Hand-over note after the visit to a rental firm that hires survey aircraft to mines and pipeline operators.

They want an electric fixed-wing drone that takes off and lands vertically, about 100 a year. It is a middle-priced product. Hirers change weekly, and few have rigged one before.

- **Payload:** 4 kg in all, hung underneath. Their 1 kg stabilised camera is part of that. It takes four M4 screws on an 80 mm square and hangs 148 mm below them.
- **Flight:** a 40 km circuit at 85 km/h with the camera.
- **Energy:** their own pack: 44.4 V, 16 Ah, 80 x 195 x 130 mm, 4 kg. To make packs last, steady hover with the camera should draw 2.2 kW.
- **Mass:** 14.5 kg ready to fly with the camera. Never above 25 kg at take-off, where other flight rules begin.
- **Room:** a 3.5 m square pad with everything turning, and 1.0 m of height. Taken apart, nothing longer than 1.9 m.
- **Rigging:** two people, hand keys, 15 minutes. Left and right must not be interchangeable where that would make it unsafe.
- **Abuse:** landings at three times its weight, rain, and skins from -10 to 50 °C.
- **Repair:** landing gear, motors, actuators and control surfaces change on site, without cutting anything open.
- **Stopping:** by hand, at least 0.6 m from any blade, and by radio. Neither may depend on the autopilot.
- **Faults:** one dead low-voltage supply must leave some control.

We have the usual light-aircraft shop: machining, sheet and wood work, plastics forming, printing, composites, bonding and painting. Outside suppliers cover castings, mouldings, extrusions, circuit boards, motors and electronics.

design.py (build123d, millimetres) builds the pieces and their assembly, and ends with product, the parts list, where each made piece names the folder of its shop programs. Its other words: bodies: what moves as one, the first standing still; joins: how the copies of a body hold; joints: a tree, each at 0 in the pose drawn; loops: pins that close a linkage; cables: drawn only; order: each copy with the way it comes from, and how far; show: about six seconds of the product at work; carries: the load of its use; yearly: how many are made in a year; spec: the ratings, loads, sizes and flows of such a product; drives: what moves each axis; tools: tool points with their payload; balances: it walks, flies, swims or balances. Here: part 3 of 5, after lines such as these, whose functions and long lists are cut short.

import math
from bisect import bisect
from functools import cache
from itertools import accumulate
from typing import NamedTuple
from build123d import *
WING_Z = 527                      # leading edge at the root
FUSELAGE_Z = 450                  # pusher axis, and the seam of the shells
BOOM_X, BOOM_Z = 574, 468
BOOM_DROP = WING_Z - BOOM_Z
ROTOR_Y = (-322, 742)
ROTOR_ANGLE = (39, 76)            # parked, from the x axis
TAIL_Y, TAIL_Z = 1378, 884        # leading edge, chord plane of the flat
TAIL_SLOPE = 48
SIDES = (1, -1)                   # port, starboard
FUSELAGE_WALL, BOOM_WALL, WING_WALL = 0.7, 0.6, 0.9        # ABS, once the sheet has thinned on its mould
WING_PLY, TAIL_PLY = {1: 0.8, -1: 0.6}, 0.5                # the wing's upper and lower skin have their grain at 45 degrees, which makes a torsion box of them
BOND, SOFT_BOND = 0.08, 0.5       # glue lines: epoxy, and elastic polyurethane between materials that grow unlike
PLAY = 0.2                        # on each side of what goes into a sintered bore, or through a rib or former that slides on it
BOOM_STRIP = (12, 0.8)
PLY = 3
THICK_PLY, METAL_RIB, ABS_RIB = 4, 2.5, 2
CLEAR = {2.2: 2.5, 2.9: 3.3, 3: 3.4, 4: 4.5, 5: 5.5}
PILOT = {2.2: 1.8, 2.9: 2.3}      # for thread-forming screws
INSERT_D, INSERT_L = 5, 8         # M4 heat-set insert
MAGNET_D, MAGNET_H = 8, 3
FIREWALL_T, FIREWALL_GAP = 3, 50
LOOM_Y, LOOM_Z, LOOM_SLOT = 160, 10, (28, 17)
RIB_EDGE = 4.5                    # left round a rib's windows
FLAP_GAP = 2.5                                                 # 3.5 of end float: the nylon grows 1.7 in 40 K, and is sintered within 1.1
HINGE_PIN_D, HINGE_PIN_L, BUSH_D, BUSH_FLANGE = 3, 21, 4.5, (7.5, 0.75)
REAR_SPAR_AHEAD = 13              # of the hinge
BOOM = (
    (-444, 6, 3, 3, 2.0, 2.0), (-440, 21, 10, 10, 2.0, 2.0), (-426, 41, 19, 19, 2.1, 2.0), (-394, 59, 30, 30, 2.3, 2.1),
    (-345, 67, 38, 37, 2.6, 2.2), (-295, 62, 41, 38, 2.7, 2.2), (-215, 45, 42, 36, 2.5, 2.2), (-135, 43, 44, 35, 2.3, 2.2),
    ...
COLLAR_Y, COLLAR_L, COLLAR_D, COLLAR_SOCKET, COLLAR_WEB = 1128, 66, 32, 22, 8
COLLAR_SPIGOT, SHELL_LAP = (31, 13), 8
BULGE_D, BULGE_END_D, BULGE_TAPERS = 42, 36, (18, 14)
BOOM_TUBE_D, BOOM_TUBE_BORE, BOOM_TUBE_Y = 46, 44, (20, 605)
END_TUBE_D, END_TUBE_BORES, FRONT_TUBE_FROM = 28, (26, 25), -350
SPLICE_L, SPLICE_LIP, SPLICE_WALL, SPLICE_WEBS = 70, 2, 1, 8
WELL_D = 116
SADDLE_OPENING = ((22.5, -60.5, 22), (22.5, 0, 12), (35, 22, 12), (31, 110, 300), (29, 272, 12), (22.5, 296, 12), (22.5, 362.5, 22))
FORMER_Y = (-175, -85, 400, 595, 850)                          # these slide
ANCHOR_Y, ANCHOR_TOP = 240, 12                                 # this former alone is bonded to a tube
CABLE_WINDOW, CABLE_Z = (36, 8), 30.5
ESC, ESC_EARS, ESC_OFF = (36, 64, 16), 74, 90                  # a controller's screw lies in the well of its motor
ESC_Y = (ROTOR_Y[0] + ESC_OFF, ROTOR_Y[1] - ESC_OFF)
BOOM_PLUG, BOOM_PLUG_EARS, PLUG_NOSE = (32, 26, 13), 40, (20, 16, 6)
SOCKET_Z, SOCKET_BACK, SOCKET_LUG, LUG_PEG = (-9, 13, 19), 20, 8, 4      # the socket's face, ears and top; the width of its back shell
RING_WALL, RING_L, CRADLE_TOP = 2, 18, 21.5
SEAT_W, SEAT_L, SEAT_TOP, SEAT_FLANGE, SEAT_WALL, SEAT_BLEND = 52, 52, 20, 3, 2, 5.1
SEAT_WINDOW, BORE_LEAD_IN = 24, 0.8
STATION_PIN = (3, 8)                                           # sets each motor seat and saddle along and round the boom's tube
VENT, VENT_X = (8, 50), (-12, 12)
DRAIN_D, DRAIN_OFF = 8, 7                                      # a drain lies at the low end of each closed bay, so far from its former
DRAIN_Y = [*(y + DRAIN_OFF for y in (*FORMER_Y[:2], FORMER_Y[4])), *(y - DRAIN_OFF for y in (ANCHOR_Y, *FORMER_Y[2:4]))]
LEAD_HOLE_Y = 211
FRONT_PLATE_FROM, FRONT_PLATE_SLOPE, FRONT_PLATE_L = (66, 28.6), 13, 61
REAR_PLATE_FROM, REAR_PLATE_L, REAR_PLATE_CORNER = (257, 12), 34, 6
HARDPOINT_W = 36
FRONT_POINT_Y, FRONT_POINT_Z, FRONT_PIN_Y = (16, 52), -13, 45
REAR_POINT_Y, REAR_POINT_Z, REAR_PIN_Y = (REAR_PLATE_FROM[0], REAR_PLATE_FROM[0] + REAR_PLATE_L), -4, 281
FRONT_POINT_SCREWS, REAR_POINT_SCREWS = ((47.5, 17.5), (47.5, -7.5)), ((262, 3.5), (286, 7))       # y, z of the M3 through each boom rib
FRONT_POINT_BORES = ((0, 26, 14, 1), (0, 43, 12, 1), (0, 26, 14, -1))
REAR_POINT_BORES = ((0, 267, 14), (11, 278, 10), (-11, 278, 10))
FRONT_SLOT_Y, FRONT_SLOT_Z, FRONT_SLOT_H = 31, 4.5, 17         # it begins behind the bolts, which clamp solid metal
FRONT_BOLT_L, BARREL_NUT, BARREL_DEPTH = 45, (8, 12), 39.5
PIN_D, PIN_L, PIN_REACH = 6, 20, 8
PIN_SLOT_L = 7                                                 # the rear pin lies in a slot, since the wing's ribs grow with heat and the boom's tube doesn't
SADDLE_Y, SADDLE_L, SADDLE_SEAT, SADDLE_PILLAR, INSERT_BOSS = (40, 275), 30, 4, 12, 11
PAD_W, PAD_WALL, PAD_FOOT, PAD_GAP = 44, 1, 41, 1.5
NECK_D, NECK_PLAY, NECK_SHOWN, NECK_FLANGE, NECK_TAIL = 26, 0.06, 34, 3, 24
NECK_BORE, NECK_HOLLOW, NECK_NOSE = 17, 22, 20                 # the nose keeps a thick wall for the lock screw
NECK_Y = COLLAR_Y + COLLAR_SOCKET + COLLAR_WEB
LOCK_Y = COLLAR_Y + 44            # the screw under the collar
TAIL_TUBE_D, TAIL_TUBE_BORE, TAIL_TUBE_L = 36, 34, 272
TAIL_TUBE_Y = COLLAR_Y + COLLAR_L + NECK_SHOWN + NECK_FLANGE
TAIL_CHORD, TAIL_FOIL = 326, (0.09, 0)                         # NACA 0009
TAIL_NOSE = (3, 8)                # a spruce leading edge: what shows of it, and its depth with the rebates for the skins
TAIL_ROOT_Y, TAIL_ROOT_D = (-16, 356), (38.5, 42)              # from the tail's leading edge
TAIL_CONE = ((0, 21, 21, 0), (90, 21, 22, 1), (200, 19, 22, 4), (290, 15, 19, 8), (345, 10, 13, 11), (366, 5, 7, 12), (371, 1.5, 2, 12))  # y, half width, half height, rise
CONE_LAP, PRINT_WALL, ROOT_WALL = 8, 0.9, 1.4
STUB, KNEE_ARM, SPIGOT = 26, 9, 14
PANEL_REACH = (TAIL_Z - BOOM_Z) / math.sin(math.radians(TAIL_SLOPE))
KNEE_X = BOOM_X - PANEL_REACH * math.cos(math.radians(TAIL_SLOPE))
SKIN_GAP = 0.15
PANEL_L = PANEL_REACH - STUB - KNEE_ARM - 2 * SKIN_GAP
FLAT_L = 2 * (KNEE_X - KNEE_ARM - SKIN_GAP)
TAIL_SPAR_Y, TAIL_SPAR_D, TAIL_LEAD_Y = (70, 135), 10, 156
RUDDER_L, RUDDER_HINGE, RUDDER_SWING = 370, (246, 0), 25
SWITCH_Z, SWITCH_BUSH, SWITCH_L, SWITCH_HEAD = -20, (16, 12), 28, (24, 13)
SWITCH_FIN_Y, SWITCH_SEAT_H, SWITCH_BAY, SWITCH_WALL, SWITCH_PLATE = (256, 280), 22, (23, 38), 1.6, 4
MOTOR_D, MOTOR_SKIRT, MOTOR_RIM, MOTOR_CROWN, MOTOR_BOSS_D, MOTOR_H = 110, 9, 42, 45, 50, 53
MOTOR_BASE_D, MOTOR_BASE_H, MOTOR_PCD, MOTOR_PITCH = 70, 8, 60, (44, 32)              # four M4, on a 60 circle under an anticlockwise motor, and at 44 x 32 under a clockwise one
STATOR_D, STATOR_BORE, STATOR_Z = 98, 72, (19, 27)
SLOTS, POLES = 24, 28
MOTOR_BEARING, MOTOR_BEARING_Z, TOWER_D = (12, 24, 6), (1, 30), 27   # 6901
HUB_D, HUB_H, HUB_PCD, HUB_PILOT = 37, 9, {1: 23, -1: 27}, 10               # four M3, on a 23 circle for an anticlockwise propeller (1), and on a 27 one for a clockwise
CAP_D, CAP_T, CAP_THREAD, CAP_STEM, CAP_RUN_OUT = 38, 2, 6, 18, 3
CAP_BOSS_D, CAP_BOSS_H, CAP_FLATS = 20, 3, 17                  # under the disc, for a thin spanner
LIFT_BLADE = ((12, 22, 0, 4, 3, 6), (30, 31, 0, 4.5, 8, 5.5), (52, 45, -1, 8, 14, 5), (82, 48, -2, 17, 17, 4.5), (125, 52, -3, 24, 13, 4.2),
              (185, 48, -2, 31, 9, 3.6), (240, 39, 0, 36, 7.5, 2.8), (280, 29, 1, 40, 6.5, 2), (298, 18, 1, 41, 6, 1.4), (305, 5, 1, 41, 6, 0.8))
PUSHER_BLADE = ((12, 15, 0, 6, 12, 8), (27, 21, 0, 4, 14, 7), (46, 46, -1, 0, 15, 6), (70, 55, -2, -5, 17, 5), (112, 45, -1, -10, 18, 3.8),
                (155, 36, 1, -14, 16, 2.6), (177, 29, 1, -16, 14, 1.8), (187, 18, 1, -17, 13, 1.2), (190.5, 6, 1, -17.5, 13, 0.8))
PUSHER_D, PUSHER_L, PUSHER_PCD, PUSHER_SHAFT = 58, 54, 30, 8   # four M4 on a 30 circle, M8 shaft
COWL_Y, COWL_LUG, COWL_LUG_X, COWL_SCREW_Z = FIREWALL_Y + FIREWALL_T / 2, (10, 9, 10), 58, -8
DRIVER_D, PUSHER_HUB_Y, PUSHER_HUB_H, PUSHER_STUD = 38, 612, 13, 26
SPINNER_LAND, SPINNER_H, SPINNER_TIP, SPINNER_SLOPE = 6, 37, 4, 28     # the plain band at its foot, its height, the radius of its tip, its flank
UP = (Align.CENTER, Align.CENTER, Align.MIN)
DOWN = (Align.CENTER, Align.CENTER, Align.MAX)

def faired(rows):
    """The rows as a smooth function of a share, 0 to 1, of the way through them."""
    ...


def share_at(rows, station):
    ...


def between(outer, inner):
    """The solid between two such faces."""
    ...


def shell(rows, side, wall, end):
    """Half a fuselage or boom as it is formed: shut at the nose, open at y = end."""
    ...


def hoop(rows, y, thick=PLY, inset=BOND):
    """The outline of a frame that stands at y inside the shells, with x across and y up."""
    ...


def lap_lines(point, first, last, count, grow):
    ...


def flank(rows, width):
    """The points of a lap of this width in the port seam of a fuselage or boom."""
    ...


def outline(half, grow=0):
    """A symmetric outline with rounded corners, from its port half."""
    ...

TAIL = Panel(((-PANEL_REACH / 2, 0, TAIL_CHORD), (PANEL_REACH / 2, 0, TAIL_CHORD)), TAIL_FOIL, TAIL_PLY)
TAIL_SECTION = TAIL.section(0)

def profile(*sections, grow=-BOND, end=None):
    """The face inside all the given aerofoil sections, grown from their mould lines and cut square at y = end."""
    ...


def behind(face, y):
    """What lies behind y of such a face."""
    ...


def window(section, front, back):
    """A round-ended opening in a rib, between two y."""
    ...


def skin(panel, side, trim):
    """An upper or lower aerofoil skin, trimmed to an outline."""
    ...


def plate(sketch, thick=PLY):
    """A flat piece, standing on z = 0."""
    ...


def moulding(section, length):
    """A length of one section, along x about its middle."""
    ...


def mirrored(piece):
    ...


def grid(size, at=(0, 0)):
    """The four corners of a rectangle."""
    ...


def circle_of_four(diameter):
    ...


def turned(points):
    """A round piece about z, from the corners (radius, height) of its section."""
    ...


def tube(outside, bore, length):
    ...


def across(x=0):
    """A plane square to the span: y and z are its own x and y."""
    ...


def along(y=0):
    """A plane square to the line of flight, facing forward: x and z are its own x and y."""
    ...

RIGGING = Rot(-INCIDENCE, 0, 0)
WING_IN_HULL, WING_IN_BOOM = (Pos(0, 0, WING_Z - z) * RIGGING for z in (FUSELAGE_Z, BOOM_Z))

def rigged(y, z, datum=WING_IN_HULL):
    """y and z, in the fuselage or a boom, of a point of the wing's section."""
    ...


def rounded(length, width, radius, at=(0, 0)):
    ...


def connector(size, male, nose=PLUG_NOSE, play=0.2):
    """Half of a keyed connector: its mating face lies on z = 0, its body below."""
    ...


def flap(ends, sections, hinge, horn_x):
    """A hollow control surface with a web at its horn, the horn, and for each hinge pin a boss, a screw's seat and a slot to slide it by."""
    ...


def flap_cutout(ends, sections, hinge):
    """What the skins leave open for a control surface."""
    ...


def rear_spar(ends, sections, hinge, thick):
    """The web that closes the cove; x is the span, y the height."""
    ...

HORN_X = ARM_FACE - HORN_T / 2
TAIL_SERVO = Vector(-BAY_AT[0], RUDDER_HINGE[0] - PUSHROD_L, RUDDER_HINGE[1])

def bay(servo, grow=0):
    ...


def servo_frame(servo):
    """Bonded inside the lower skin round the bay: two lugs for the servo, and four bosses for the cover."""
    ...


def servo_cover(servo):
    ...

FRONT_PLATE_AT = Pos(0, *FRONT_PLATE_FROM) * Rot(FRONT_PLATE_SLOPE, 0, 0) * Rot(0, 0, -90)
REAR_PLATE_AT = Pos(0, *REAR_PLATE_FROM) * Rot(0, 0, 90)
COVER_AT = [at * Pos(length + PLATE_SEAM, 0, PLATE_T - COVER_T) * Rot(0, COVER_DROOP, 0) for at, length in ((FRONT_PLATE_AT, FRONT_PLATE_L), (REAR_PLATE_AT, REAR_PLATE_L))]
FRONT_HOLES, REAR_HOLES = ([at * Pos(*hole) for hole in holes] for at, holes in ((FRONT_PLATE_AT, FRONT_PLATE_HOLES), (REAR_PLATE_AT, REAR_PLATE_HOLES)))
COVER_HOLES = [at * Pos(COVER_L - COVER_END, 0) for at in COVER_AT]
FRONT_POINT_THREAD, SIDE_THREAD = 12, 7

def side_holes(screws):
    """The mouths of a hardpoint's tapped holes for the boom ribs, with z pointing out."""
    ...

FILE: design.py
def front_point_section():
    """The wing's nose between the boom ribs, open behind to save weight; x is aft, y up."""
    nose, back = FRONT_POINT_Y
    top = [(y, FRONT_PLATE_FROM[1] - (FRONT_PLATE_FROM[0] - y) * math.tan(math.radians(FRONT_PLATE_SLOPE))) for y in FRONT_POINT_Y]
    with BuildSketch() as sketch:
        Polygon((nose, FRONT_POINT_Z), (back, FRONT_POINT_Z), *top[::-1], align=None)
        fillet(sketch.vertices().sort_by_distance((nose, FRONT_POINT_Z, 0))[0], 9)
        with Locations((back, FRONT_SLOT_Z)):
            SlotOverall(2 * (back - FRONT_SLOT_Y), FRONT_SLOT_H, mode=Mode.SUBTRACT)
    return sketch.sketch


def make_front_hardpoint():
    with BuildPart() as part:
        with BuildSketch(across()):
            add(front_point_section())
        extrude(amount=HARDPOINT_W / 2, both=True)
        with Locations(*FRONT_HOLES[:2]):
            Cylinder(4 / 2, FRONT_POINT_THREAD + 4, align=DOWN, mode=Mode.SUBTRACT)
        with Locations(*FRONT_HOLES[2:]):
            Cylinder(CLEAR[4] / 2, FRONT_BOLT_L, align=DOWN, mode=Mode.SUBTRACT)
        with Locations((0, FRONT_PIN_Y, FRONT_POINT_Z)):
            Cylinder(PIN_D / 2 + 0.025, -FRONT_POINT_Z, align=UP, mode=Mode.SUBTRACT)
        for x, y, diameter, side in FRONT_POINT_BORES:
            with Locations((x, y, FRONT_SLOT_Z)):
                Cylinder(diameter / 2, HARDPOINT_W, align=UP if side > 0 else DOWN, mode=Mode.SUBTRACT)
        with Locations(*side_holes(FRONT_POINT_SCREWS)):
            Cylinder(3 / 2, SIDE_THREAD, align=DOWN, mode=Mode.SUBTRACT)
    return part.part


def rear_point_outline():
    return rounded(HARDPOINT_W, REAR_POINT_Y[1] - REAR_POINT_Y[0], 2, (0, sum(REAR_POINT_Y) / 2))


def rear_pin_slot():
    with BuildSketch() as sketch:
        with Locations((0, REAR_PIN_Y)):
            SlotOverall(PIN_SLOT_L, PIN_D + 0.05, rotation=90)
    return sketch.sketch


def make_rear_hardpoint():
    """The wing's trailing edge between the boom ribs; the rear plate's screws pass through it into the boom."""
    with BuildPart() as part:
        with BuildSketch(Plane.XY.offset(REAR_POINT_Z)):
            add(rear_point_outline())
            with Locations(*((hole.position.X, hole.position.Y) for hole in REAR_HOLES)):
                Circle(CLEAR[4] / 2, mode=Mode.SUBTRACT)
            add(rear_pin_slot(), mode=Mode.SUBTRACT)
            for x, y, diameter in REAR_POINT_BORES:
                with Locations((x, y)):
                    Circle(diameter / 2, mode=Mode.SUBTRACT)
        extrude(amount=REAR_PLATE_FROM[1] - REAR_POINT_Z)
        with Locations(*side_holes(REAR_POINT_SCREWS)):
            Cylinder(3 / 2, SIDE_THREAD, align=DOWN, mode=Mode.SUBTRACT)
    return part.part


def make_boom_socket():
    """Its leads enter a narrow back shell, beside which they follow it down out of its bay."""
    face, ears, top = SOCKET_Z
    with BuildPart() as part:
        add(connector((*BOOM_PLUG[:2], 10), False))
        with Locations((0, 0, -10)):
            Box(SOCKET_BACK, BOOM_PLUG[1], top - face - 10, align=DOWN)
        with Locations((0, 0, face - ears)):
            add(eared((EAR_W, EAR_W, EAR_T), BOOM_PLUG_EARS))
    return part.part


def make_socket_lug():
    """A bar between the boom ribs, pegged into both; an ear of the boom socket is screwed to it from below"""
    with BuildPart() as part:
        Box(HARDPOINT_W, SOCKET_LUG, SOCKET_LUG)
        Cylinder(LUG_PEG / 2, HARDPOINT_W + 2 * METAL_RIB, rotation=(0, 90, 0))
        Cylinder(PILOT[2.9] / 2, SOCKET_LUG, mode=Mode.SUBTRACT)
    return part.part


# ================================================================ Booms
BOOM_END = COLLAR_Y + SHELL_LAP
BOOM_STRIP_Y = (-420, COLLAR_Y - 6)
END_TUBE_Y = (FRONT_TUBE_FROM, BOOM_TUBE_Y[0] + SPLICE_L), (BOOM_TUBE_Y[1] - SPLICE_L, COLLAR_Y + COLLAR_SOCKET)
TUBE_SEAT = END_TUBE_D / 2 + BOND
SADDLE_BORE = BOOM_TUBE_D / 2 + PLAY
MOTOR_SCREW_AT = {1: circle_of_four(MOTOR_PCD), -1: grid(MOTOR_PITCH)}       # by the motor's hand, so that neither fits the other's seat

PLUG_FOOT = WING_IN_BOOM * Pos(0, LOOM_Y, SOCKET_Z[0] - BOOM_PLUG[2])


def boom_top_openings():
    with BuildSketch() as sketch:
        add(outline(SADDLE_OPENING))
        with Locations(*((0, y) for y in ROTOR_Y)):
            Circle(WELL_D / 2)
    return sketch.sketch


def boom_bottom_openings():
    """Drains that let a key reach the motors' screws, drains for the bays between the formers, and vents under the controllers"""
    with BuildSketch() as sketch:
        with Locations(*(((a + c) / 2, y + (b + d) / 2) for y in ROTOR_Y for (a, b), (c, d) in zip(*MOTOR_SCREW_AT.values()))):       # for either hand
            SlotCenterToCenter(6, 10, rotation=90)
        with Locations(*((0, y) for y in DRAIN_Y)):
            Circle(DRAIN_D / 2)
        with Locations(*((x, y) for x in VENT_X for y in ESC_Y)):
            SlotOverall(VENT[1], VENT[0], rotation=90)
    return sketch.sketch


def make_upper_boom_shell():
    with BuildPart() as part:
        add(shell(BOOM, 1, BOOM_WALL, BOOM_END))
        extrude(boom_top_openings(), amount=WING_Z, dir=(0, 0, 1), mode=Mode.SUBTRACT)
    return part.part


def make_lower_boom_shell():
    with BuildPart() as part:
        add(shell(BOOM, -1, BOOM_WALL, BOOM_END))
        extrude(boom_bottom_openings(), amount=WING_Z, dir=(0, 0, -1), mode=Mode.SUBTRACT)
    return part.part


def boom_strip_lines(grow):
    """The port strip lies on its back, as it is formed, and runs on past its trim all round: z points to port, and x down."""
    def point(s, share, grow):
        x, y, z = flank(BOOM, BOOM_STRIP[0] + 4)(s, share, grow)
        return Vector(-z, y, x)
    return lap_lines(point, *(share_at(BOOM, y + way * 3) for y, way in zip(BOOM_STRIP_Y, (-1, 1))), 90, grow)


@cache
def make_port_boom_strip():
    with BuildPart() as part:
        add(between(boom_strip_lines(-BOND), boom_strip_lines(-BOND - BOOM_STRIP[1])))
        with Locations((0, sum(BOOM_STRIP_Y) / 2, 0)):
            Box(BOOM_STRIP[0], BOOM_STRIP_Y[1] - BOOM_STRIP_Y[0], WELL_D, align=UP, mode=Mode.INTERSECT)
    return part.part


def make_starboard_boom_strip():
    return mirrored(make_port_boom_strip())


def boom_tube(outside, bore, span, stations):
    """It lies along y, with a hole underneath for each station pin."""
    with BuildPart() as part:
        with BuildSketch(along(span[0])):
            Circle(outside / 2)
            Circle(bore / 2, mode=Mode.SUBTRACT)
        extrude(amount=span[0] - span[1])
        with Locations(*((0, y, 0) for y in stations)):
            Cylinder(STATION_PIN[0] / 2, outside, align=DOWN, mode=Mode.SUBTRACT)
    return part.part


def make_boom_tube():
    """The tail's lead enters by a slot in its top."""
    with BuildPart() as part:
        add(boom_tube(BOOM_TUBE_D, BOOM_TUBE_BORE, BOOM_TUBE_Y, SADDLE_Y))
        with BuildSketch():
            with Locations((0, LEAD_HOLE_Y)):
                SlotOverall(16, 6, rotation=90)
        extrude(amount=BOOM_TUBE_D, mode=Mode.SUBTRACT)
    return part.part


def make_front_tube():
    return boom_tube(END_TUBE_D, END_TUBE_BORES[0], END_TUBE_Y[0], ROTOR_Y[:1])


def make_rear_tube():
    return boom_tube(END_TUBE_D, END_TUBE_BORES[1], END_TUBE_Y[1], ROTOR_Y[1:])


def make_splice_sleeve():
    """Two walls on radial webs, bonded between the wide tube and a slim one. Its lip meets the wide tube's end at y = 0, and it has a hole for a station pin."""
    outside, bore = BOOM_TUBE_BORE / 2 - PLAY, END_TUBE_D / 2 + PLAY
    with BuildPart() as part:
        with BuildSketch(along()):
            Circle(outside)
            Circle(outside - SPLICE_WALL, mode=Mode.SUBTRACT)
            with PolarLocations(0, SPLICE_WEBS // 2, start_angle=180 / SPLICE_WEBS, angular_range=180):
                Rectangle(2 * outside - SPLICE_WALL, SPLICE_WALL)
            Circle(bore + SPLICE_WALL)
        extrude(amount=-SPLICE_L)
        with BuildSketch(along()):
            Circle(BOOM_TUBE_D / 2 - PLAY)
        extrude(amount=SPLICE_LIP)
        Cylinder(bore, 4 * SPLICE_L, rotation=(90, 0, 0), mode=Mode.SUBTRACT)
        add(lead_in(-SPLICE_LIP, -1, bore), mode=Mode.SUBTRACT)
        with Locations((0, SADDLE_Y[0] - BOOM_TUBE_Y[0], -outside)):
            Cylinder(STATION_PIN[0] / 2 + 0.5, 4 * SPLICE_WALL, mode=Mode.SUBTRACT)
    return part.part


def former(y):
    """Stepped on each flank for a joining strip. All but the anchor slide on their tube; the leads pass over the anchor, and through a window in the others."""
    _, half, top, *_ = faired(BOOM)(share_at(BOOM, y))
    bore = (BOOM_TUBE_D if BOOM_TUBE_Y[0] < y < BOOM_TUBE_Y[1] else END_TUBE_D) / 2 + (BOND if y == ANCHOR_Y else PLAY)
    with BuildSketch() as steps:
        Rectangle(4 * half, BOOM_STRIP[0] + 1)
        add(hoop(BOOM, y, inset=2 * BOND + BOOM_STRIP[1]), mode=Mode.SUBTRACT)
        Rectangle(half, half, mode=Mode.SUBTRACT)
    with BuildSketch() as sketch:
        add(hoop(BOOM, y))
        add(steps.sketch, mode=Mode.SUBTRACT)
        Circle(bore, mode=Mode.SUBTRACT)
        with Locations(*((s * round((half + bore) / 2 - 0.5), 0) for s in SIDES)):
            Circle(round((half - bore) / 2 - RIB_EDGE - 0.5), mode=Mode.SUBTRACT)
        if y == ANCHOR_Y:
            with Locations((0, ANCHOR_TOP)):
                Rectangle(4 * half, top, align=(Align.CENTER, Align.MIN), mode=Mode.SUBTRACT)
        elif top > CABLE_Z:
            with Locations((0, CABLE_Z)):
                SlotOverall(*CABLE_WINDOW, mode=Mode.SUBTRACT)
    return plate(sketch.sketch)


def make_anchor_former():
    return former(ANCHOR_Y)


def make_tail_former():
    return former(FORMER_Y[4])


def make_front_pod_former():
    return former(FORMER_Y[0])


def make_front_boom_former():
    return former(FORMER_Y[1])


def make_rear_boom_former():
    return former(FORMER_Y[2])


def make_rear_pod_former():
    return former(FORMER_Y[3])


def seat_section():
    """A ring on the boom's tube under a flange for the motor."""
    ring, under, blend = TUBE_SEAT + SEAT_WALL, SEAT_TOP - SEAT_FLANGE, SEAT_BLEND
    centre = Vector(math.sqrt((ring + blend) ** 2 - (under - blend) ** 2), under - blend)
    touch = centre * (ring / (ring + blend))
    with BuildSketch() as sketch:
        with BuildLine():
            Polyline((0, SEAT_TOP), (SEAT_W / 2, SEAT_TOP), (SEAT_W / 2, under), (centre.X, under))
            TangentArc((centre.X, under), touch, tangent=(-1, 0))
            mirror(about=Plane.YZ)
            ThreePointArc(touch, (0, -ring), (-touch.X, touch.Y))
        make_face()
        Circle(TUBE_SEAT, mode=Mode.SUBTRACT)
    return sketch.sketch


def lead_in(y, way, bore):
    """The chamfer at the mouth of a bore for the boom's tube; the mouth faces aft (1) or forward (-1)."""
    return Pos(0, y, 0) * Rot(-90 * way, 0, 0) * turned([(0, 0), (0, -BORE_LEAD_IN), (bore, -BORE_LEAD_IN), (bore + BORE_LEAD_IN, 0)])


def motor_seat(hand):
    """It is slid on dry and pinned, and the epoxy is injected through its window."""
    with BuildPart() as part:
        with BuildSketch(along()):
            add(seat_section())
        extrude(amount=SEAT_L / 2, both=True)
        with Locations(*((x, y, SEAT_TOP) for x, y in MOTOR_SCREW_AT[hand])):
            Cylinder(CLEAR[4] / 2, SEAT_FLANGE + 1, align=DOWN, mode=Mode.SUBTRACT)
        Cylinder(SEAT_WINDOW / 2, SEAT_TOP, align=UP, mode=Mode.SUBTRACT)
        Cylinder(STATION_PIN[0] / 2, SEAT_TOP, align=DOWN, mode=Mode.SUBTRACT)
        add(lead_in(-SEAT_L / 2, -1, TUBE_SEAT), mode=Mode.SUBTRACT)
    return part.part


def make_anticlockwise_motor_seat():
    return motor_seat(1)


def make_clockwise_motor_seat():
    return motor_seat(-1)


EAR_T, EAR_W = 3, 8


def make_tube_cradle():
    """A shelf on a slim tube for a motor controller, which has one ear in the pocket and a screw in the other, so it slides out through its motor's well."""
    with BuildPart() as part:
        with BuildSketch(along()):
            Circle(END_TUBE_D / 2 + PLAY + RING_WALL)
        extrude(amount=RING_L / 2, both=True)
        with Locations((0, 0, CRADLE_TOP)):
            Box(7, ESC_EARS + EAR_W, CRADLE_TOP - 12, align=DOWN)
            Box(24, ESC[1] - 20, 1.5, align=DOWN)
        with Locations((0, ESC_EARS / 2 + 2.5, CRADLE_TOP + 1)):
            Box(EAR_W + 4, 8, 2 * EAR_T + 2)
        with Locations((0, 0, CRADLE_TOP)):
            Box(EAR_W + 0.6, ESC_EARS + EAR_W + 1, EAR_T + 0.3, align=UP, mode=Mode.SUBTRACT)
        Cylinder(END_TUBE_D / 2 + PLAY, 2 * ESC_EARS, rotation=(90, 0, 0), mode=Mode.SUBTRACT)
        with Locations((0, -ESC_EARS / 2, 0)):
            Cylinder(PILOT[2.9] / 2, CRADLE_TOP, align=UP, mode=Mode.SUBTRACT)
    return part.part


def make_plug_cradle():
    """A shelf on the wide tube for the boom's plug, set at the wing's incidence"""
    with BuildPart() as part:
        with BuildSketch(along(LOOM_Y)):
            Circle(SADDLE_BORE + RING_WALL - 0.5)
        extrude(amount=RING_L / 3, both=True)
        with Locations(PLUG_FOOT):
            Box(7, BOOM_PLUG_EARS + EAR_W, 12, align=DOWN)
            Box(24, BOOM_PLUG[1], 1.5, align=DOWN)
            with GridLocations(1, BOOM_PLUG_EARS, 1, 2):
                Cylinder(PILOT[2.9] / 2, 12, align=DOWN, mode=Mode.SUBTRACT)
        with Locations((0, LOOM_Y, 0)):
            Cylinder(SADDLE_BORE, 2 * BOOM_PLUG_EARS, rotation=(90, 0, 0), mode=Mode.SUBTRACT)
    return part.part


def eared(size, pitch):
    """A bought box with an ear at each end."""
    with BuildPart() as part:
        Box(*size, align=UP)
        with BuildSketch():
            SlotCenterToCenter(pitch, EAR_W, rotation=90)
            with GridLocations(1, pitch, 1, 2):
                Circle(3.2 / 2, mode=Mode.SUBTRACT)
        extrude(amount=EAR_T)
    return part.part


def make_motor_controller():
    with BuildPart() as part:
        add(eared(ESC, ESC_EARS))
        with Locations((0, 0, ESC[2])), GridLocations(4.4, 1, 7, 1):
            Box(2.4, ESC[1] - 8, 4, align=DOWN, mode=Mode.SUBTRACT)
    return part.part


def make_boom_plug():
    with BuildPart() as part:
        add(eared(BOOM_PLUG, BOOM_PLUG_EARS))
        add(connector((*BOOM_PLUG[:2], 1), True).moved(Pos(0, 0, BOOM_PLUG[2])))
    return part.part


BARREL_AT = [hole * Pos(0, 0, -BARREL_DEPTH) for hole in FRONT_HOLES[2:]]
REAR_INSERT_AT = [Pos(hole.position.X, hole.position.Y, REAR_POINT_Z) for hole in REAR_HOLES]


def saddle(k, plate_at, pad, seat_z, pin_y):
    """The front (0) or rear (1) saddle, pinned and bonded on the wide tube: a seat with a pin under the wing, and on a web a faired pad under a latch cover.
    pad: y of its end at the wing, and of its far end"""
    y, (near, far), post = SADDLE_Y[k], pad, WING_IN_BOOM * COVER_HOLES[k]
    undersides = [Plane(WING_IN_BOOM * place) for place in (plate_at, COVER_AT[k])]
    ring, top, high = SADDLE_BORE + RING_WALL, rigged(y, seat_z, WING_IN_BOOM)[1], 2 * BOOM_DROP
    with BuildSketch() as plan:
        with Locations((0, (near + far) / 2)):
            Rectangle(PAD_W, abs(far - near))
        fillet([v for v in plan.vertices() if abs(v.Y - far) < 1], PAD_W / 2 - 0.5)
    with BuildPart() as part:
        with BuildSketch(Plane.XY.offset(PAD_FOOT)):
            add(plan.sketch)
        extrude(amount=BOOM_DROP)
        with BuildPart(mode=Mode.SUBTRACT):
            with BuildSketch(Plane.XY.offset(PAD_FOOT)):
                add(plan.sketch)
                offset(amount=-PAD_WALL)
            extrude(amount=BOOM_DROP)
            for underside in undersides:
                split(bisect_by=underside.offset(-PAD_WALL), keep=Keep.BOTTOM)
        with BuildSketch(across()):
            Polygon((post.position.Y, PAD_FOOT + 3), (near, ring), (y, ring - 2), (y, top - 2), (near, top - 2), (near, high), (post.position.Y, high), align=None)
        extrude(amount=1.25, both=True)
        with Locations(post):
            Cylinder(INSERT_BOSS / 2, INSERT_L + 3, align=DOWN)
        for underside in undersides:
            split(bisect_by=underside, keep=Keep.BOTTOM)
        with Locations(WING_IN_BOOM * Pos(0, y, seat_z)):
            Box(HARDPOINT_W, SADDLE_L, SADDLE_SEAT, align=DOWN)
            Box(SADDLE_PILLAR, SADDLE_L - 4, top - BOOM_TUBE_D / 3, align=DOWN)
        with BuildSketch(along(y)):
            Circle(ring)
        extrude(amount=SADDLE_L / 2, both=True)
        with Locations((0, y, 0)):
            Cylinder(SADDLE_BORE, 4 * SADDLE_L, rotation=(90, 0, 0), mode=Mode.SUBTRACT)
            Cylinder(STATION_PIN[0] / 2 + PLAY, BOOM_TUBE_D, align=DOWN, mode=Mode.SUBTRACT)
        way = math.copysign(1, near - far)
        add(lead_in(y + way * SADDLE_L / 2, way, SADDLE_BORE), mode=Mode.SUBTRACT)
        with Locations(WING_IN_BOOM * Pos(0, pin_y, seat_z)):
            Cylinder(PIN_D / 2 + PLAY, PIN_L - PIN_REACH, align=DOWN, mode=Mode.SUBTRACT)
        with Locations(post):
            Cylinder(INSERT_D / 2, INSERT_L + 2, align=DOWN, mode=Mode.SUBTRACT)
    return part.part


def make_front_saddle():
    """The front bolts pull two barrel nuts up against its seat."""
    _, y, z = BARREL_AT[0].position
    with BuildPart() as part:
        add(saddle(0, FRONT_PLATE_AT, (FRONT_POINT_Y[0] - 5, SADDLE_OPENING[0][1] + PAD_GAP), FRONT_POINT_Z, FRONT_PIN_Y))
        with Locations(WING_IN_BOOM * Pos(0, y, z) * Rot(0, 90, 0)):
            Cylinder(BARREL_NUT[0] / 2 + 2.5, HARDPOINT_W)
            Cylinder(BARREL_NUT[0] / 2 + PLAY, HARDPOINT_W, mode=Mode.SUBTRACT)
        with Locations(*(WING_IN_BOOM * nut for nut in BARREL_AT)):
            Cylinder(CLEAR[4] / 2 + PLAY, 3 * BARREL_NUT[0], mode=Mode.SUBTRACT)
    return part.part


def make_rear_saddle():
    with BuildPart() as part:
        add(saddle(1, REAR_PLATE_AT, (REAR_POINT_Y[1] + 3, SADDLE_OPENING[-1][1] - PAD_GAP), REAR_POINT_Z, REAR_PIN_Y))
        with Locations(*(WING_IN_BOOM * insert for insert in REAR_INSERT_AT)):
            Cylinder(INSERT_BOSS / 2 + 0.5, INSERT_L + 3, align=DOWN)
            Cylinder(INSERT_D / 2, INSERT_L + 2, align=DOWN, mode=Mode.SUBTRACT)
    return part.part


def make_barrel_nut():
    """It lies along y, and is tapped along z."""
    with BuildPart() as part:
        Cylinder(BARREL_NUT[0] / 2, BARREL_NUT[1], rotation=(90, 0, 0))
        Cylinder(4 / 2, BARREL_NUT[0], mode=Mode.SUBTRACT)
    return part.part


def make_boom_pin():
    return dowel(PIN_D, PIN_L, 0.6)


# ---------------------------------------------------------------- Tail joint: round pieces about z, which points aft
LEAD_IN = 0.5
# Corners (radius, height) of each surface, from the front face to the rear one
COLLAR_OUTSIDE = [(COLLAR_SPIGOT[0] / 2 - LEAD_IN, 0), (COLLAR_SPIGOT[0] / 2, LEAD_IN), (COLLAR_SPIGOT[0] / 2, COLLAR_SPIGOT[1]), (COLLAR_D / 2, COLLAR_SPIGOT[1] + LEAD_IN),
                  (COLLAR_D / 2, COLLAR_L - LEAD_IN), (COLLAR_D / 2 - LEAD_IN, COLLAR_L)]
COLLAR_INSIDE = [(TUBE_SEAT + LEAD_IN, 0), (TUBE_SEAT, LEAD_IN), (TUBE_SEAT, COLLAR_SOCKET), (NECK_BORE / 2, COLLAR_SOCKET), (NECK_BORE / 2, NECK_Y - COLLAR_Y),
                 (NECK_D / 2, NECK_Y - COLLAR_Y), (NECK_D / 2, COLLAR_L - LEAD_IN), (NECK_D / 2 + LEAD_IN, COLLAR_L)]
NECK_SHANK = TAIL_TUBE_Y - NECK_FLANGE - NECK_Y
NECK_L = NECK_SHANK + NECK_FLANGE + NECK_TAIL
NECK_R, NECK_TAIL_R = (NECK_D - NECK_PLAY) / 2, TAIL_TUBE_BORE / 2 - 0.05
NECK_OUTSIDE = [(NECK_R - LEAD_IN, 0), (NECK_R, LEAD_IN), (NECK_R, NECK_SHANK), (TAIL_TUBE_D / 2 - 1, NECK_SHANK), (TAIL_TUBE_D / 2, NECK_SHANK + 1),
                (TAIL_TUBE_D / 2, NECK_SHANK + NECK_FLANGE), (NECK_TAIL_R, NECK_SHANK + NECK_FLANGE), (NECK_TAIL_R, NECK_L - LEAD_IN), (NECK_TAIL_R - LEAD_IN, NECK_L)]
DRILL_CONE = math.tan(math.radians(20))
NECK_INSIDE = [(NECK_BORE / 2, 0), (NECK_BORE / 2, NECK_NOSE), (NECK_HOLLOW / 2, NECK_NOSE + (NECK_HOLLOW - NECK_BORE) / 2 * DRILL_CONE),
               (NECK_HOLLOW / 2, NECK_SHANK + NECK_FLANGE), (NECK_TAIL_R - 2, NECK_SHANK + NECK_FLANGE + 4), (NECK_TAIL_R - 2, NECK_L)]
LOCK_SINK_D = 9.2
LOCK_HEAD = COLLAR_D / 2 - 0.12   # the countersunk head's face, from the axis


def make_collar():
    """The lock screw enters from +y, which is underneath."""
    with BuildPart() as part:
        add(turned([*COLLAR_OUTSIDE, *COLLAR_INSIDE[::-1]]))
        with Locations(Pos(0, COLLAR_D / 2, LOCK_Y - COLLAR_Y) * Rot(-90, 0, 0)):
            CounterSinkHole(CLEAR[4] / 2, LOCK_SINK_D / 2, COLLAR_D / 2, counter_sink_angle=90)
    return part.part


def make_collar_fairing():
    """The bulge round the collar, with a way to its lock screw; the shells' tail slides inside its nose."""
    (front, back), seat, crest, nose = BULGE_TAPERS, COLLAR_D / 2 + PLAY, BULGE_D / 2, COLLAR_SPIGOT[1]
    with BuildPart() as part:
        with BuildSketch(Plane.XZ) as section:
            Polygon((BULGE_END_D / 2 - 1, 0), (BULGE_END_D / 2, 0), (crest, front), (crest, COLLAR_L - back), (seat + 1, COLLAR_L), (seat, COLLAR_L), (seat, COLLAR_L - 5),
                    (crest - 1.2, COLLAR_L - back - 2), (crest - 1.2, nose + 10), (seat, nose + 6), (seat, nose + 1), (BULGE_END_D / 2 - 1, nose), align=None)
            fillet(section.vertices().group_by(Axis.X)[-1], 25)
        revolve(axis=Axis.Z)
        with Locations(Pos(0, 0, LOCK_Y - COLLAR_Y) * Rot(-90, 0, 0)):
            Cylinder(LOCK_SINK_D / 2 + 0.4, BULGE_D, align=UP, mode=Mode.SUBTRACT)
    return part.part


def make_neck():
    with BuildPart() as part:
        add(turned([*NECK_OUTSIDE, *NECK_INSIDE[::-1]]))
        with Locations(Pos(0, 0, LOCK_Y - NECK_Y) * Rot(-90, 0, 0)):
            Cylinder(4 / 2, NECK_D, align=UP, mode=Mode.SUBTRACT)
    return part.part


def make_tail_socket():
    return turned([(0, -COLLAR_WEB - 4), (NECK_BORE / 2 - 0.05, -COLLAR_WEB - 4), (NECK_BORE / 2 - 0.05, 0), (6.1, 0), (6.1, -6.5), (0, -6.5)])


def make_tail_plug():
    return turned([(0, -6), (6, -6), (6, 0), (NECK_BORE / 2 - 0.05, 0), (NECK_BORE / 2 - 0.05, 9), (0, 9)])


# ================================================================ Tail: x along the span, y aft from the leading edge
RUDDER_X = (-RUDDER_L / 2, RUDDER_L / 2)
TAIL_RIB_X = RUDDER_L / 2 + FLAP_GAP + PLY / 2
FLAT_RIB_X, BAY_RIB_X = 92, 62
SPAR_SHY = 4                      # a spar stops short of the knee's middle
PANEL_SPAR_FROM = TAIL_ROOT_D[1] / 2
PANEL_SPAR_L, FLAT_SPAR_L = PANEL_REACH - PANEL_SPAR_FROM - SPAR_SHY, 2 * (KNEE_X - SPAR_SHY)


def rudder_cutout():
    return flap_cutout(RUDDER_X, [TAIL_SECTION] * 2, RUDDER_HINGE)


def tail_trim(length, *cutouts):
    """What is kept of a tail skin, in plan; it begins in the rebate of the leading edge."""
    with BuildSketch() as sketch:
        with Locations((0, TAIL_CHORD)):
            Rectangle(length, TAIL_CHORD - TAIL_NOSE[0] - 2 * SKIN_GAP, align=(Align.CENTER, Align.MAX))
        for cutout in cutouts:
            add(cutout, mode=Mode.SUBTRACT)
    return sketch.sketch


def panel_trim(side):
    return tail_trim(PANEL_L, rudder_cutout(), *[bay(TAIL_SERVO)] * (side < 0))


def flat_trim(side):
    """The switch rib's fin and the stop button's leads pass the lower skin."""
    front, back = SWITCH_FIN_Y[0] - 1, SWITCH_FIN_Y[1] + 14
    return tail_trim(FLAT_L, *[rounded(12, back - front, 2, (0, (front + back) / 2))] * (side < 0))


def make_upper_panel_skin():
    return skin(TAIL, 1, panel_trim(1))


def make_lower_panel_skin():
    return skin(TAIL, -1, panel_trim(-1))


def make_flat_skin():
    return skin(TAIL, 1, flat_trim(1))


def make_lower_flat_skin():
    return skin(TAIL, -1, flat_trim(-1))


def tail_nose_section():
    shown, depth = TAIL_NOSE
    with BuildSketch() as sketch:
        add(profile(TAIL_SECTION, grow=TAIL_PLY, end=depth))
        with Locations((shown, 0)):
            Rectangle(TAIL_CHORD, TAIL_CHORD, align=(Align.MIN, Align.CENTER), mode=Mode.SUBTRACT)
        add(behind(profile(TAIL_SECTION, end=depth), shown - 1))
    return sketch.sketch


def make_panel_nose():
    return moulding(tail_nose_section(), PANEL_L)


def make_flat_nose():
    return moulding(tail_nose_section(), FLAT_L)


def tail_rib(end):
    with BuildSketch() as sketch:
        add(behind(profile(TAIL_SECTION, end=end), TAIL_NOSE[1] + BOND))
        with Locations(*((y, 0) for y in TAIL_SPAR_Y)):
            Circle(TAIL_SPAR_D / 2 + BOND, mode=Mode.SUBTRACT)
        for span in ((18, 60), (80, 125), (145, 220)):
            add(window(TAIL_SECTION, *span), mode=Mode.SUBTRACT)
    return sketch.sketch


def make_tail_rib():
    with BuildSketch() as sketch:
        add(tail_rib(TAIL_CHORD - 16))
        with Locations(RUDDER_HINGE):
            Circle(BUSH_D / 2 + 0.05, mode=Mode.SUBTRACT)
    return plate(sketch.sketch)


def make_bay_rib():
    """On each side of a panel's servo, ahead of the rear spar."""
    return plate(tail_rib(RUDDER_HINGE[0] - REAR_SPAR_AHEAD - PLY - BOND))


def make_switch_rib():
    """In the middle of the flat; its fin takes a blow on the stop button into both spars"""
    with BuildSketch() as sketch:
        add(tail_rib(TAIL_CHORD - 16))
        with Locations((sum(SWITCH_FIN_Y) / 2, 0)):
            Rectangle(SWITCH_FIN_Y[1] - SWITCH_FIN_Y[0], SWITCH_SEAT_H / 2 - SWITCH_Z, align=(Align.CENTER, Align.MAX))
    return plate(sketch.sketch)


def make_switch_seat():
    """A fork on that fin, and behind it an open bay for the button's body and nut"""
    (front, back), (width, length) = SWITCH_FIN_Y, SWITCH_BAY
    fork, half, bay_from = PLY / 2 + PLAY + SWITCH_WALL, width / 2 + SWITCH_WALL, TAIL_CHORD - SWITCH_PLATE - length
    with BuildPart() as part:
        with BuildSketch(Plane.XY.offset(SWITCH_Z)):
            side = (fork, front), (fork, back - 6), (half, bay_from + 4), (half, TAIL_CHORD)
            Polygon(*side, *((-x, y) for x, y in side[::-1]), align=None)
            with Locations((0, back)):
                Rectangle(PLY + 2 * PLAY, back, align=(Align.CENTER, Align.MAX), mode=Mode.SUBTRACT)
            side = (width / 2 - 5, bay_from), (width / 2, bay_from + 6), (width / 2, bay_from + length)
            Polygon(*side, *((-x, y) for x, y in side[::-1]), align=None, mode=Mode.SUBTRACT)
        extrude(amount=SWITCH_SEAT_H / 2, both=True)
        with Locations((0, TAIL_CHORD, SWITCH_Z)):
            Cylinder(SWITCH_BUSH[0] / 2 + PLAY, 2 * SWITCH_PLATE + 1, rotation=(90, 0, 0), mode=Mode.SUBTRACT)
    return part.part


def make_tail_rear_spar():
    return rear_spar([x + math.copysign(FLAP_GAP, x) for x in RUDDER_X], [TAIL_SECTION] * 2, RUDDER_HINGE, PLY)


def make_panel_spar():
    return tube(TAIL_SPAR_D, TAIL_SPAR_D - 2, PANEL_SPAR_L)


def make_flat_spar():
    return tube(TAIL_SPAR_D, TAIL_SPAR_D - 2, FLAT_SPAR_L)


def make_ruddervator():
    return flap(RUDDER_X, [TAIL_SECTION] * 2, RUDDER_HINGE, TAIL_SERVO.X + HORN_X)


def make_tail_servo_frame():
    return servo_frame(TAIL_SERVO)


def make_tail_servo_cover():
    return servo_cover(TAIL_SERVO)


def tail_end(start, shown, spar_from, web):
    """The end of a length of tail, along x: its own surface as far, then a spigot on which the skins lie in elastic glue, and sockets on webs for the spars."""
    def hollow(grow, end):
        with BuildSketch() as sketch:
            add(profile(TAIL_SECTION, grow=grow, end=TAIL_CHORD - end))
            with Locations(*((y, 0) for y in TAIL_SPAR_Y)):
                Rectangle(web, 40, mode=Mode.SUBTRACT)
                Circle(TAIL_SPAR_D / 2 + 1.4, mode=Mode.SUBTRACT)
        return sketch.sketch

    with BuildPart() as part:
        with BuildSketch(across(start)):
            add(profile(TAIL_SECTION, grow=TAIL_PLY))
        extrude(amount=shown - start, dir=(1, 0, 0))
        with BuildSketch(across(shown)):
            add(behind(profile(TAIL_SECTION, grow=-SOFT_BOND, end=TAIL_CHORD - 24), TAIL_NOSE[1] + SOFT_BOND))
        extrude(amount=SPIGOT, dir=(1, 0, 0))
        for face, stop in ((hollow(TAIL_PLY - PRINT_WALL - 0.2, 22), shown - 2), (hollow(-SOFT_BOND - PRINT_WALL, 50), shown + SPIGOT + 1)):
            with BuildSketch(across(start - 1)):
                add(face)
            extrude(amount=stop - start + 1, dir=(1, 0, 0), mode=Mode.SUBTRACT)
        with BuildSketch(across(spar_from)):
            with Locations(*((y, 0) for y in TAIL_SPAR_Y)):
                Circle(TAIL_SPAR_D / 2 + PLAY)
        extrude(amount=shown + SPIGOT, mode=Mode.SUBTRACT)
    return part.part


def make_tail_knee():
    """The angled joiner between a panel and the flat; both arms droop from its mitre at x = 0."""
    with BuildPart() as part:
        add(tail_end(-KNEE_ARM, KNEE_ARM, SPAR_SHY, 3).moved(Rot(0, TAIL_SLOPE / 2, 0)))
        split(bisect_by=Plane.YZ)
        mirror(about=Plane.YZ)
    return part.part


def make_tail_root():
    """The thick part of a tail boom, about y, with the foot of its panel along x."""
    (front, back), (small, large) = TAIL_ROOT_Y, (d / 2 for d in TAIL_ROOT_D)
    seat, seat_end = TAIL_TUBE_D / 2 + PLAY, TAIL_TUBE_Y + TAIL_TUBE_L - TAIL_Y
    with BuildPart() as part:
        add(tail_end(0, STUB, PANEL_SPAR_FROM, TAIL_SPAR_D + 3))
        with BuildSketch():
            Polygon((0, front), (-small, front), (-large + 0.5, 150), (-large, back), (0, back), align=None)
        revolve(axis=Axis.Y)
        with BuildSketch():
            Polygon((0, front), (-seat, front), (-seat, seat_end), (-seat + 2, seat_end), (-seat + 2, seat_end + 2), (-large + 0.5 + ROOT_WALL, 150),
                    (-large + PRINT_WALL, back - 2 * CONE_LAP), (-large + PRINT_WALL, back), (0, back), align=None)
        revolve(axis=Axis.Y, mode=Mode.SUBTRACT)
        with BuildSketch(across()):
            with Locations((TAIL_LEAD_Y - 1, 0)):
                Circle(7)
        extrude(amount=STUB, mode=Mode.SUBTRACT)
    return part.part


def make_tail_cone():
    """The tapering end of a tail boom, along y."""
    def body(inset, first, last):
        rows = [faired(TAIL_CONE)(first + (last - first) * k / 20) for k in range(21)]
        turns = [k * math.pi / 8 for k in range(16)]
        return Solid.make_loft([Wire([Edge.make_spline([Vector((wide - inset) * math.sin(a), y, rise - (high - inset) * math.cos(a)) for a in turns],
                                                       periodic=True, parameters=list(range(17)))]) for y, wide, high, rise in rows])

    spigot = TAIL_ROOT_D[1] / 2 - PRINT_WALL - PLAY
    with BuildPart() as part:
        add(body(0, 0, 1))
        add(body(PRINT_WALL, 0.008, 0.92), mode=Mode.SUBTRACT)
        with BuildSketch(along()):
            Circle(spigot)
        extrude(amount=CONE_LAP)
        Cylinder(spigot - PRINT_WALL, 2 * CONE_LAP, rotation=(90, 0, 0), mode=Mode.SUBTRACT)
    return part.part


def make_tail_tube():
    return tube(TAIL_TUBE_D, TAIL_TUBE_BORE, TAIL_TUBE_L)


# ================================================================ Motors and propellers, about z from the mounting face
HUB_SCREW_AT = {hand: circle_of_four(pcd) for hand, pcd in HUB_PCD.items()}
HUB_SCREW_SEAT = HUB_H - 3.5


def lift_motor_base(hand):
    """A dish with four tapped bosses, the bearings' tower, and a spider for the stator."""
    low, high = STATOR_Z
    with BuildPart() as part:
        Cylinder(MOTOR_BASE_D / 2, MOTOR_BASE_H, align=UP)
        with Locations((0, 0, 2)):
            Cylinder(MOTOR_BASE_D / 2 - 2, MOTOR_BASE_H, align=UP, mode=Mode.SUBTRACT)
        with Locations(*MOTOR_SCREW_AT[hand]):
            Cylinder(4, MOTOR_BASE_H, align=UP)
        with BuildSketch(Plane.XY.offset(low)):
            Circle(STATOR_BORE / 2)
            Circle(STATOR_BORE / 2 - 1.5, mode=Mode.SUBTRACT)
            with PolarLocations(0, 3):
                Rectangle(STATOR_BORE - 2, 2.5)
        extrude(amount=high - low)
        Cylinder(TOWER_D / 2, MOTOR_BEARING_Z[1] + MOTOR_BEARING[2], align=UP)
        Cylinder(MOTOR_BEARING[1] / 2 - 1.5, MOTOR_H, align=UP, mode=Mode.SUBTRACT)
        with Locations((0, 0, MOTOR_BEARING_Z[0] + MOTOR_BEARING[2])):
            Cylinder(MOTOR_BEARING[1] / 2, MOTOR_H, align=DOWN, mode=Mode.SUBTRACT)
        with Locations((0, 0, MOTOR_BEARING_Z[1])):
            Cylinder(MOTOR_BEARING[1] / 2, MOTOR_H, align=UP, mode=Mode.SUBTRACT)
        with Locations(*MOTOR_SCREW_AT[hand]):
            Cylinder(4 / 2, MOTOR_BASE_H, align=UP, mode=Mode.SUBTRACT)
    return part.part


def make_anticlockwise_motor_base():
    return lift_motor_base(1)


def make_clockwise_motor_base():
    return lift_motor_base(-1)


def make_lift_motor_stator():
    """The laminated ring, with a coil on each tooth."""
    low, high = STATOR_Z
    with BuildPart() as part:
        with BuildSketch(Plane.XY.offset(low)):
            Circle(STATOR_BORE / 2 + 3.5)
            Circle(STATOR_BORE / 2, mode=Mode.SUBTRACT)
            with PolarLocations(STATOR_D / 2 - 1.3, SLOTS):
                Rectangle(2, 10)
        extrude(amount=high - low)
        with Locations((0, 0, (low + high) / 2)), PolarLocations(STATOR_D / 2 - 6, SLOTS):
            Box(8.4, 6.6, high - low + 4)
    return part.part

def make_lift_motor_bearing():
    bore, outside, width = MOTOR_BEARING
    return turned([(bore / 2 + 0.02, 0), (bore / 2 + 2, 0), (bore / 2 + 2, 0.5), (outside / 2 - 2, 0.5), (outside / 2 - 2, 0), (outside / 2, 0),
                   (outside / 2, width), (outside / 2 - 2, width), (outside / 2 - 2, width - 0.5), (bore / 2 + 2, width - 0.5), (bore / 2 + 2, width), (bore / 2 + 0.02, width)])


def make_lift_motor_ring():
    """The thin aluminium drum, with a steel yoke behind its magnets and two fine grooves under the rim."""
    outside, (low, high), top = MOTOR_D / 2, STATOR_Z, MOTOR_RIM - 1
    bore, yoke = outside - 1.1, outside - 2.5
    with BuildPart() as part:
        add(turned([(outside, MOTOR_SKIRT), (outside, top), (bore, top), (bore, high + 1), (yoke, high + 1), (yoke, low - 1), (bore, low - 1), (bore, MOTOR_SKIRT)]))
        with BuildSketch(Plane.XZ):
            with Locations((outside, top - 3), (outside, top - 6.5)):
                Rectangle(1.2, 1.2)
        revolve(axis=Axis.Z, mode=Mode.SUBTRACT)
        with Locations((0, 0, (low + high) / 2)), PolarLocations(yoke - 1.2, POLES):
            Box(3.2, 9, high - low)
    return part.part


def lift_motor_bell(hand):
    """The thin domed top with the propeller's hollow boss and the shaft."""
    shaft, shoulder, boss, wall = MOTOR_BEARING[0] / 2, MOTOR_BEARING_Z[1] + MOTOR_BEARING[2] + 0.03, MOTOR_BOSS_D / 2, 1.2
    with BuildPart() as part:
        add(turned([(4, MOTOR_BEARING_Z[1]), (4, 0.3), (shaft + 1.5, 0.3), (shaft + 1.5, MOTOR_BEARING_Z[0] - 0.03), (shaft, MOTOR_BEARING_Z[0] - 0.03), (shaft, shoulder),
                    (shaft + 1.5, shoulder), (shaft + 1.5, MOTOR_H - 10), (HUB_PCD[hand] / 2 + 3, MOTOR_H - 10), (HUB_PCD[hand] / 2 + 3, MOTOR_H - 2), (boss - wall, MOTOR_H - 2),
                    (boss - wall, MOTOR_CROWN - wall), (MOTOR_D / 2 - 2, MOTOR_RIM - 1), (MOTOR_D / 2, MOTOR_RIM - 1), (MOTOR_D / 2 - 0.5, MOTOR_RIM), (boss, MOTOR_CROWN),
                    (boss, MOTOR_H - 1), (boss - 1, MOTOR_H), (HUB_PILOT / 2, MOTOR_H), (HUB_PILOT / 2, MOTOR_H + 3), (0, MOTOR_H + 3), (0, MOTOR_BEARING_Z[1])]))
        with Locations(*((x, y, MOTOR_H) for x, y in HUB_SCREW_AT[hand])):
            Cylinder(3 / 2, 9, align=DOWN, mode=Mode.SUBTRACT)
        with Locations((0, 0, MOTOR_H + 3)):
            Cylinder(CAP_THREAD / 2, 15, align=DOWN, mode=Mode.SUBTRACT)
    return part.part


def make_anticlockwise_motor_bell():
    return lift_motor_bell(1)


def make_clockwise_motor_bell():
    return lift_motor_bell(-1)


def blade(rows):
    """One blade along x that lifts toward +z when it turns anticlockwise."""
    shape = [(0.5, 0), (0.44, 0.4), (0.2, 0.68), (-0.15, 0.55), (-0.5, 0.06)], [(0.5, 0), (0.44, -0.28), (0.2, -0.32), (-0.15, -0.2), (-0.5, -0.06)]
    wires = []
    for radius, chord, sweep, rise, pitch, thick in rows:
        points = [Vector(u * chord, v * thick).rotate(Axis.Z, pitch) + Vector(sweep, rise) for u, v in [*shape[0][::-1], *shape[1][1:]]]
        points = [across(radius).from_local_coords(p) for p in points]
        wires.append(Wire([Edge.make_spline(points, parameters=list(range(len(points)))), Edge.make_line(points[-1], points[0])]))
    return Solid.make_loft(wires)


def propeller(rows, hub_d, hub_h, bore):
    with BuildPart() as part:
        Cylinder(hub_d / 2, hub_h, align=UP)
        with PolarLocations(0, 2):
            add(blade(rows))
        Cylinder(bore / 2, hub_h, align=UP, mode=Mode.SUBTRACT)
        with Locations((0, 0, hub_h)):
            Cylinder(hub_d / 2 + 1, hub_h, align=UP, mode=Mode.SUBTRACT)
    return part.part


def lift_propeller(hand):
    """It lifts when it turns anticlockwise, and has the screws of that hand's motor."""
    with BuildPart() as part:
        add(propeller(LIFT_BLADE, HUB_D, HUB_H, HUB_PILOT + 0.1))
        with Locations(*((x, y, HUB_H) for x, y in HUB_SCREW_AT[hand])):
            CounterBoreHole(3.2 / 2, 3, HUB_H - HUB_SCREW_SEAT, HUB_H)
    return part.part


def make_anticlockwise_propeller():
    return lift_propeller(1)


def make_clockwise_propeller():
    return mirrored(lift_propeller(-1))


CAP_H = CAP_BOSS_H + CAP_T
CAP_OUTSIDE = [(CAP_THREAD / 2 - 0.8, -CAP_STEM), (CAP_THREAD / 2, -CAP_STEM + 0.8), (CAP_THREAD / 2, 0), (CAP_BOSS_D / 2, 0), (CAP_BOSS_D / 2, CAP_BOSS_H),
               (CAP_D / 2, CAP_BOSS_H), (CAP_D / 2, CAP_H - 0.8), (CAP_D / 2 - 0.8, CAP_H)]


def make_rotor_cap():
    """It hides the hub's screws, which alone hold the propeller; its stem screws into the motor's shaft, with low-strength locker."""
    with BuildPart() as part:
        add(turned([(0, -CAP_STEM), *CAP_OUTSIDE, (0, CAP_H)]))
        with Locations(*((0, s * (CAP_FLATS + CAP_BOSS_H) / 2, 0) for s in SIDES)):
            Box(CAP_BOSS_D, CAP_BOSS_H, CAP_BOSS_H, align=UP, mode=Mode.SUBTRACT)
    return part.part


PUSHER_FACE_Y = COWL_Y + FIREWALL_T
PUSHER_SEAT = PUSHER_HUB_Y - PUSHER_FACE_Y
SPINNER_THREAD = 15
TOMMY_D, TOMMY_Z = 4, 26
SPINNER_BLEND = (SPINNER_TIP * math.cos(math.radians(SPINNER_SLOPE)), SPINNER_H - SPINNER_TIP * (1 - math.sin(math.radians(SPINNER_SLOPE))))


def make_pusher_stator():
    with BuildPart() as part:
        add(turned([(PUSHER_SHAFT / 2 + 0.02, 0), (PUSHER_D / 2 - 1, 0), (PUSHER_D / 2 - 1, 9), (10, 9), (10, 13), (PUSHER_D / 2 - 5, 13),
                    (PUSHER_D / 2 - 5, PUSHER_L - 9), (7, PUSHER_L - 9), (7, PUSHER_L - 5.03), (PUSHER_SHAFT / 2 + 0.02, PUSHER_L - 5.03)]))
        with Locations((0, 0, 13)), PolarLocations(PUSHER_D / 2 - 8, 12):
            Box(9, 2, PUSHER_L, align=UP, mode=Mode.SUBTRACT)
        with Locations(*circle_of_four(PUSHER_PCD)):
            Cylinder(4 / 2, 9, align=UP, mode=Mode.SUBTRACT)
    return part.part


def make_pusher_rotor():
    shaft = PUSHER_SHAFT / 2
    with BuildPart() as part:
        add(turned([(0, -2), (shaft + 1.2, -2), (shaft + 1.2, -0.03), (shaft, -0.03), (shaft, PUSHER_L - 5), (PUSHER_D / 2 - 4.4, PUSHER_L - 5), (PUSHER_D / 2 - 4.4, 10),
                    (PUSHER_D / 2, 10), (PUSHER_D / 2, PUSHER_L - 4), (PUSHER_D / 2 - 4, PUSHER_L), (9, PUSHER_L), (9, PUSHER_SEAT - 12),
                    (DRIVER_D / 2, PUSHER_SEAT - 8), (DRIVER_D / 2, PUSHER_SEAT), (shaft, PUSHER_SEAT), (shaft, PUSHER_SEAT + PUSHER_STUD), (0, PUSHER_SEAT + PUSHER_STUD)]))
        with Locations((0, 0, PUSHER_L - 6)), PolarLocations(17, 6):
            Cylinder(4.5, 7, align=UP, mode=Mode.SUBTRACT)
    return part.part


def make_pusher_propeller():
    return mirrored(propeller(PUSHER_BLADE, DRIVER_D, PUSHER_HUB_H, PUSHER_SHAFT + 0.1))


def make_spinner():
    """The propeller's nut, tightened by a bar through its tip."""
    with BuildPart() as part:
        with BuildSketch(Plane.XZ):
            with BuildLine():
                Polyline((0, SPINNER_H), (0, 0), (DRIVER_D / 2, 0), (DRIVER_D / 2, SPINNER_LAND), SPINNER_BLEND)
                RadiusArc(SPINNER_BLEND, (0, SPINNER_H), -SPINNER_TIP)
            make_face()
        revolve(axis=Axis.Z)
        Cylinder(PUSHER_SHAFT / 2, SPINNER_THREAD + 2, align=UP, mode=Mode.SUBTRACT)
        with Locations((0, 0, TOMMY_Z)):
            Cylinder(TOMMY_D / 2, DRIVER_D, rotation=(0, 90, 0), mode=Mode.SUBTRACT)
    return part.part


# ================================================================ Standard parts
def dowel(diameter, length, lead=0.3):
    return turned([(0, 0), (diameter / 2 - lead, 0), (diameter / 2, lead), (diameter / 2, length - lead), (diameter / 2 - lead, length), (0, length)])


def screw(diameter, length, head, key):
    """head: the corners of its section above the shank; key: across the flats of its socket."""
    with BuildPart() as part:
        add(turned([(0, -length), (0.39 * diameter, -length), (diameter / 2, -length + 0.12 * diameter), *head, (0, head[-1][1])]))
        with BuildSketch(Plane.XY.offset(head[-1][1])):
            RegularPolygon(key / 2, 6, major_radius=False)
        extrude(amount=-0.33 * diameter, mode=Mode.SUBTRACT)
    return part.part


def button_screw(diameter, length):
    """ISO 7380"""
    return screw(diameter, length, [(r * diameter, z * diameter) for r, z in ((0.5, 0), (0.95, 0), (0.95, 0.08), (0.74, 0.36), (0.4, 0.55))], {3: 2, 4: 2.5, 5: 3}[diameter])


def cap_screw(diameter, length):
    """ISO 4762"""
    head = {3: 5.5, 4: 7, 5: 8.5}[diameter] / 2
    return screw(diameter, length, [(diameter / 2, 0), (head, 0), (head, 0.9 * diameter), (0.9 * head, diameter)], {3: 2.5, 4: 3, 5: 4}[diameter])


def tapping_screw(diameter, length):
    head = 0.95 * diameter
    return turned([(0, -length), (0.1 * diameter, -length), (diameter / 2, -length + 0.8 * diameter), (diameter / 2, 0),
                   (head, 0), (head, 0.48 * diameter), (0.63 * diameter, 0.83 * diameter), (0, 0.83 * diameter)])


def hexagon(flats, bore, length):
    with BuildPart() as part:
        with BuildSketch():
            RegularPolygon(flats / 2, 6, major_radius=False)
            Circle(bore / 2, mode=Mode.SUBTRACT)
        extrude(amount=length)
    return part.part


def make_lock_screw():
    return screw(4, 8, [(2, -2.48), (4.48, 0)], 2.5)


def lock_nut(diameter):
    """ISO 10511"""
    flats, body, high = {3: (5.5, 2.4, 4), 4: (7, 2.9, 5)}[diameter]
    with BuildPart() as part:
        add(hexagon(flats, diameter, body))
        add(turned([(diameter / 2, body), (flats / 2 - 0.15, body), (flats / 2 - 0.55, high), (diameter / 2, high)]))
    return part.part


def make_insert():
    return turned([(2, 0), (2, -INSERT_L), (INSERT_D / 2, -INSERT_L), (INSERT_D / 2, 0)])


def make_magnet():
    return dowel(MAGNET_D, MAGNET_H, 0.15)


# ================================================================ Places
FUSELAGE_AT, WING_AT = Pos(0, 0, FUSELAGE_Z), Pos(0, 0, WING_Z) * RIGGING
BOOM_AT = [Pos(s * BOOM_X, 0, BOOM_Z) for s in SIDES]
HANGER_AT = [boom * WING_IN_BOOM for boom in BOOM_AT]
FLIP, AFT, FORWARD, TURN = Rot(180, 0, 0), Rot(-90, 0, 0), Rot(90, 0, 0), Rot(0, 180, 0)
# Port front, port rear, starboard front, starboard rear
MOTOR_AT = [boom * Pos(0, y, SEAT_TOP) for boom in BOOM_AT for y in ROTOR_Y]
ROTOR_AT = [motor * Rot(0, 0, -s * angle) for motor, (s, angle) in zip(MOTOR_AT, ((s, a) for s in SIDES for a in ROTOR_ANGLE))]
ROTOR_HAND = (1, -1, -1, 1)       # anticlockwise is 1
PUSHER_AT = FUSELAGE_AT * Pos(0, PUSHER_FACE_Y, 0) * AFT
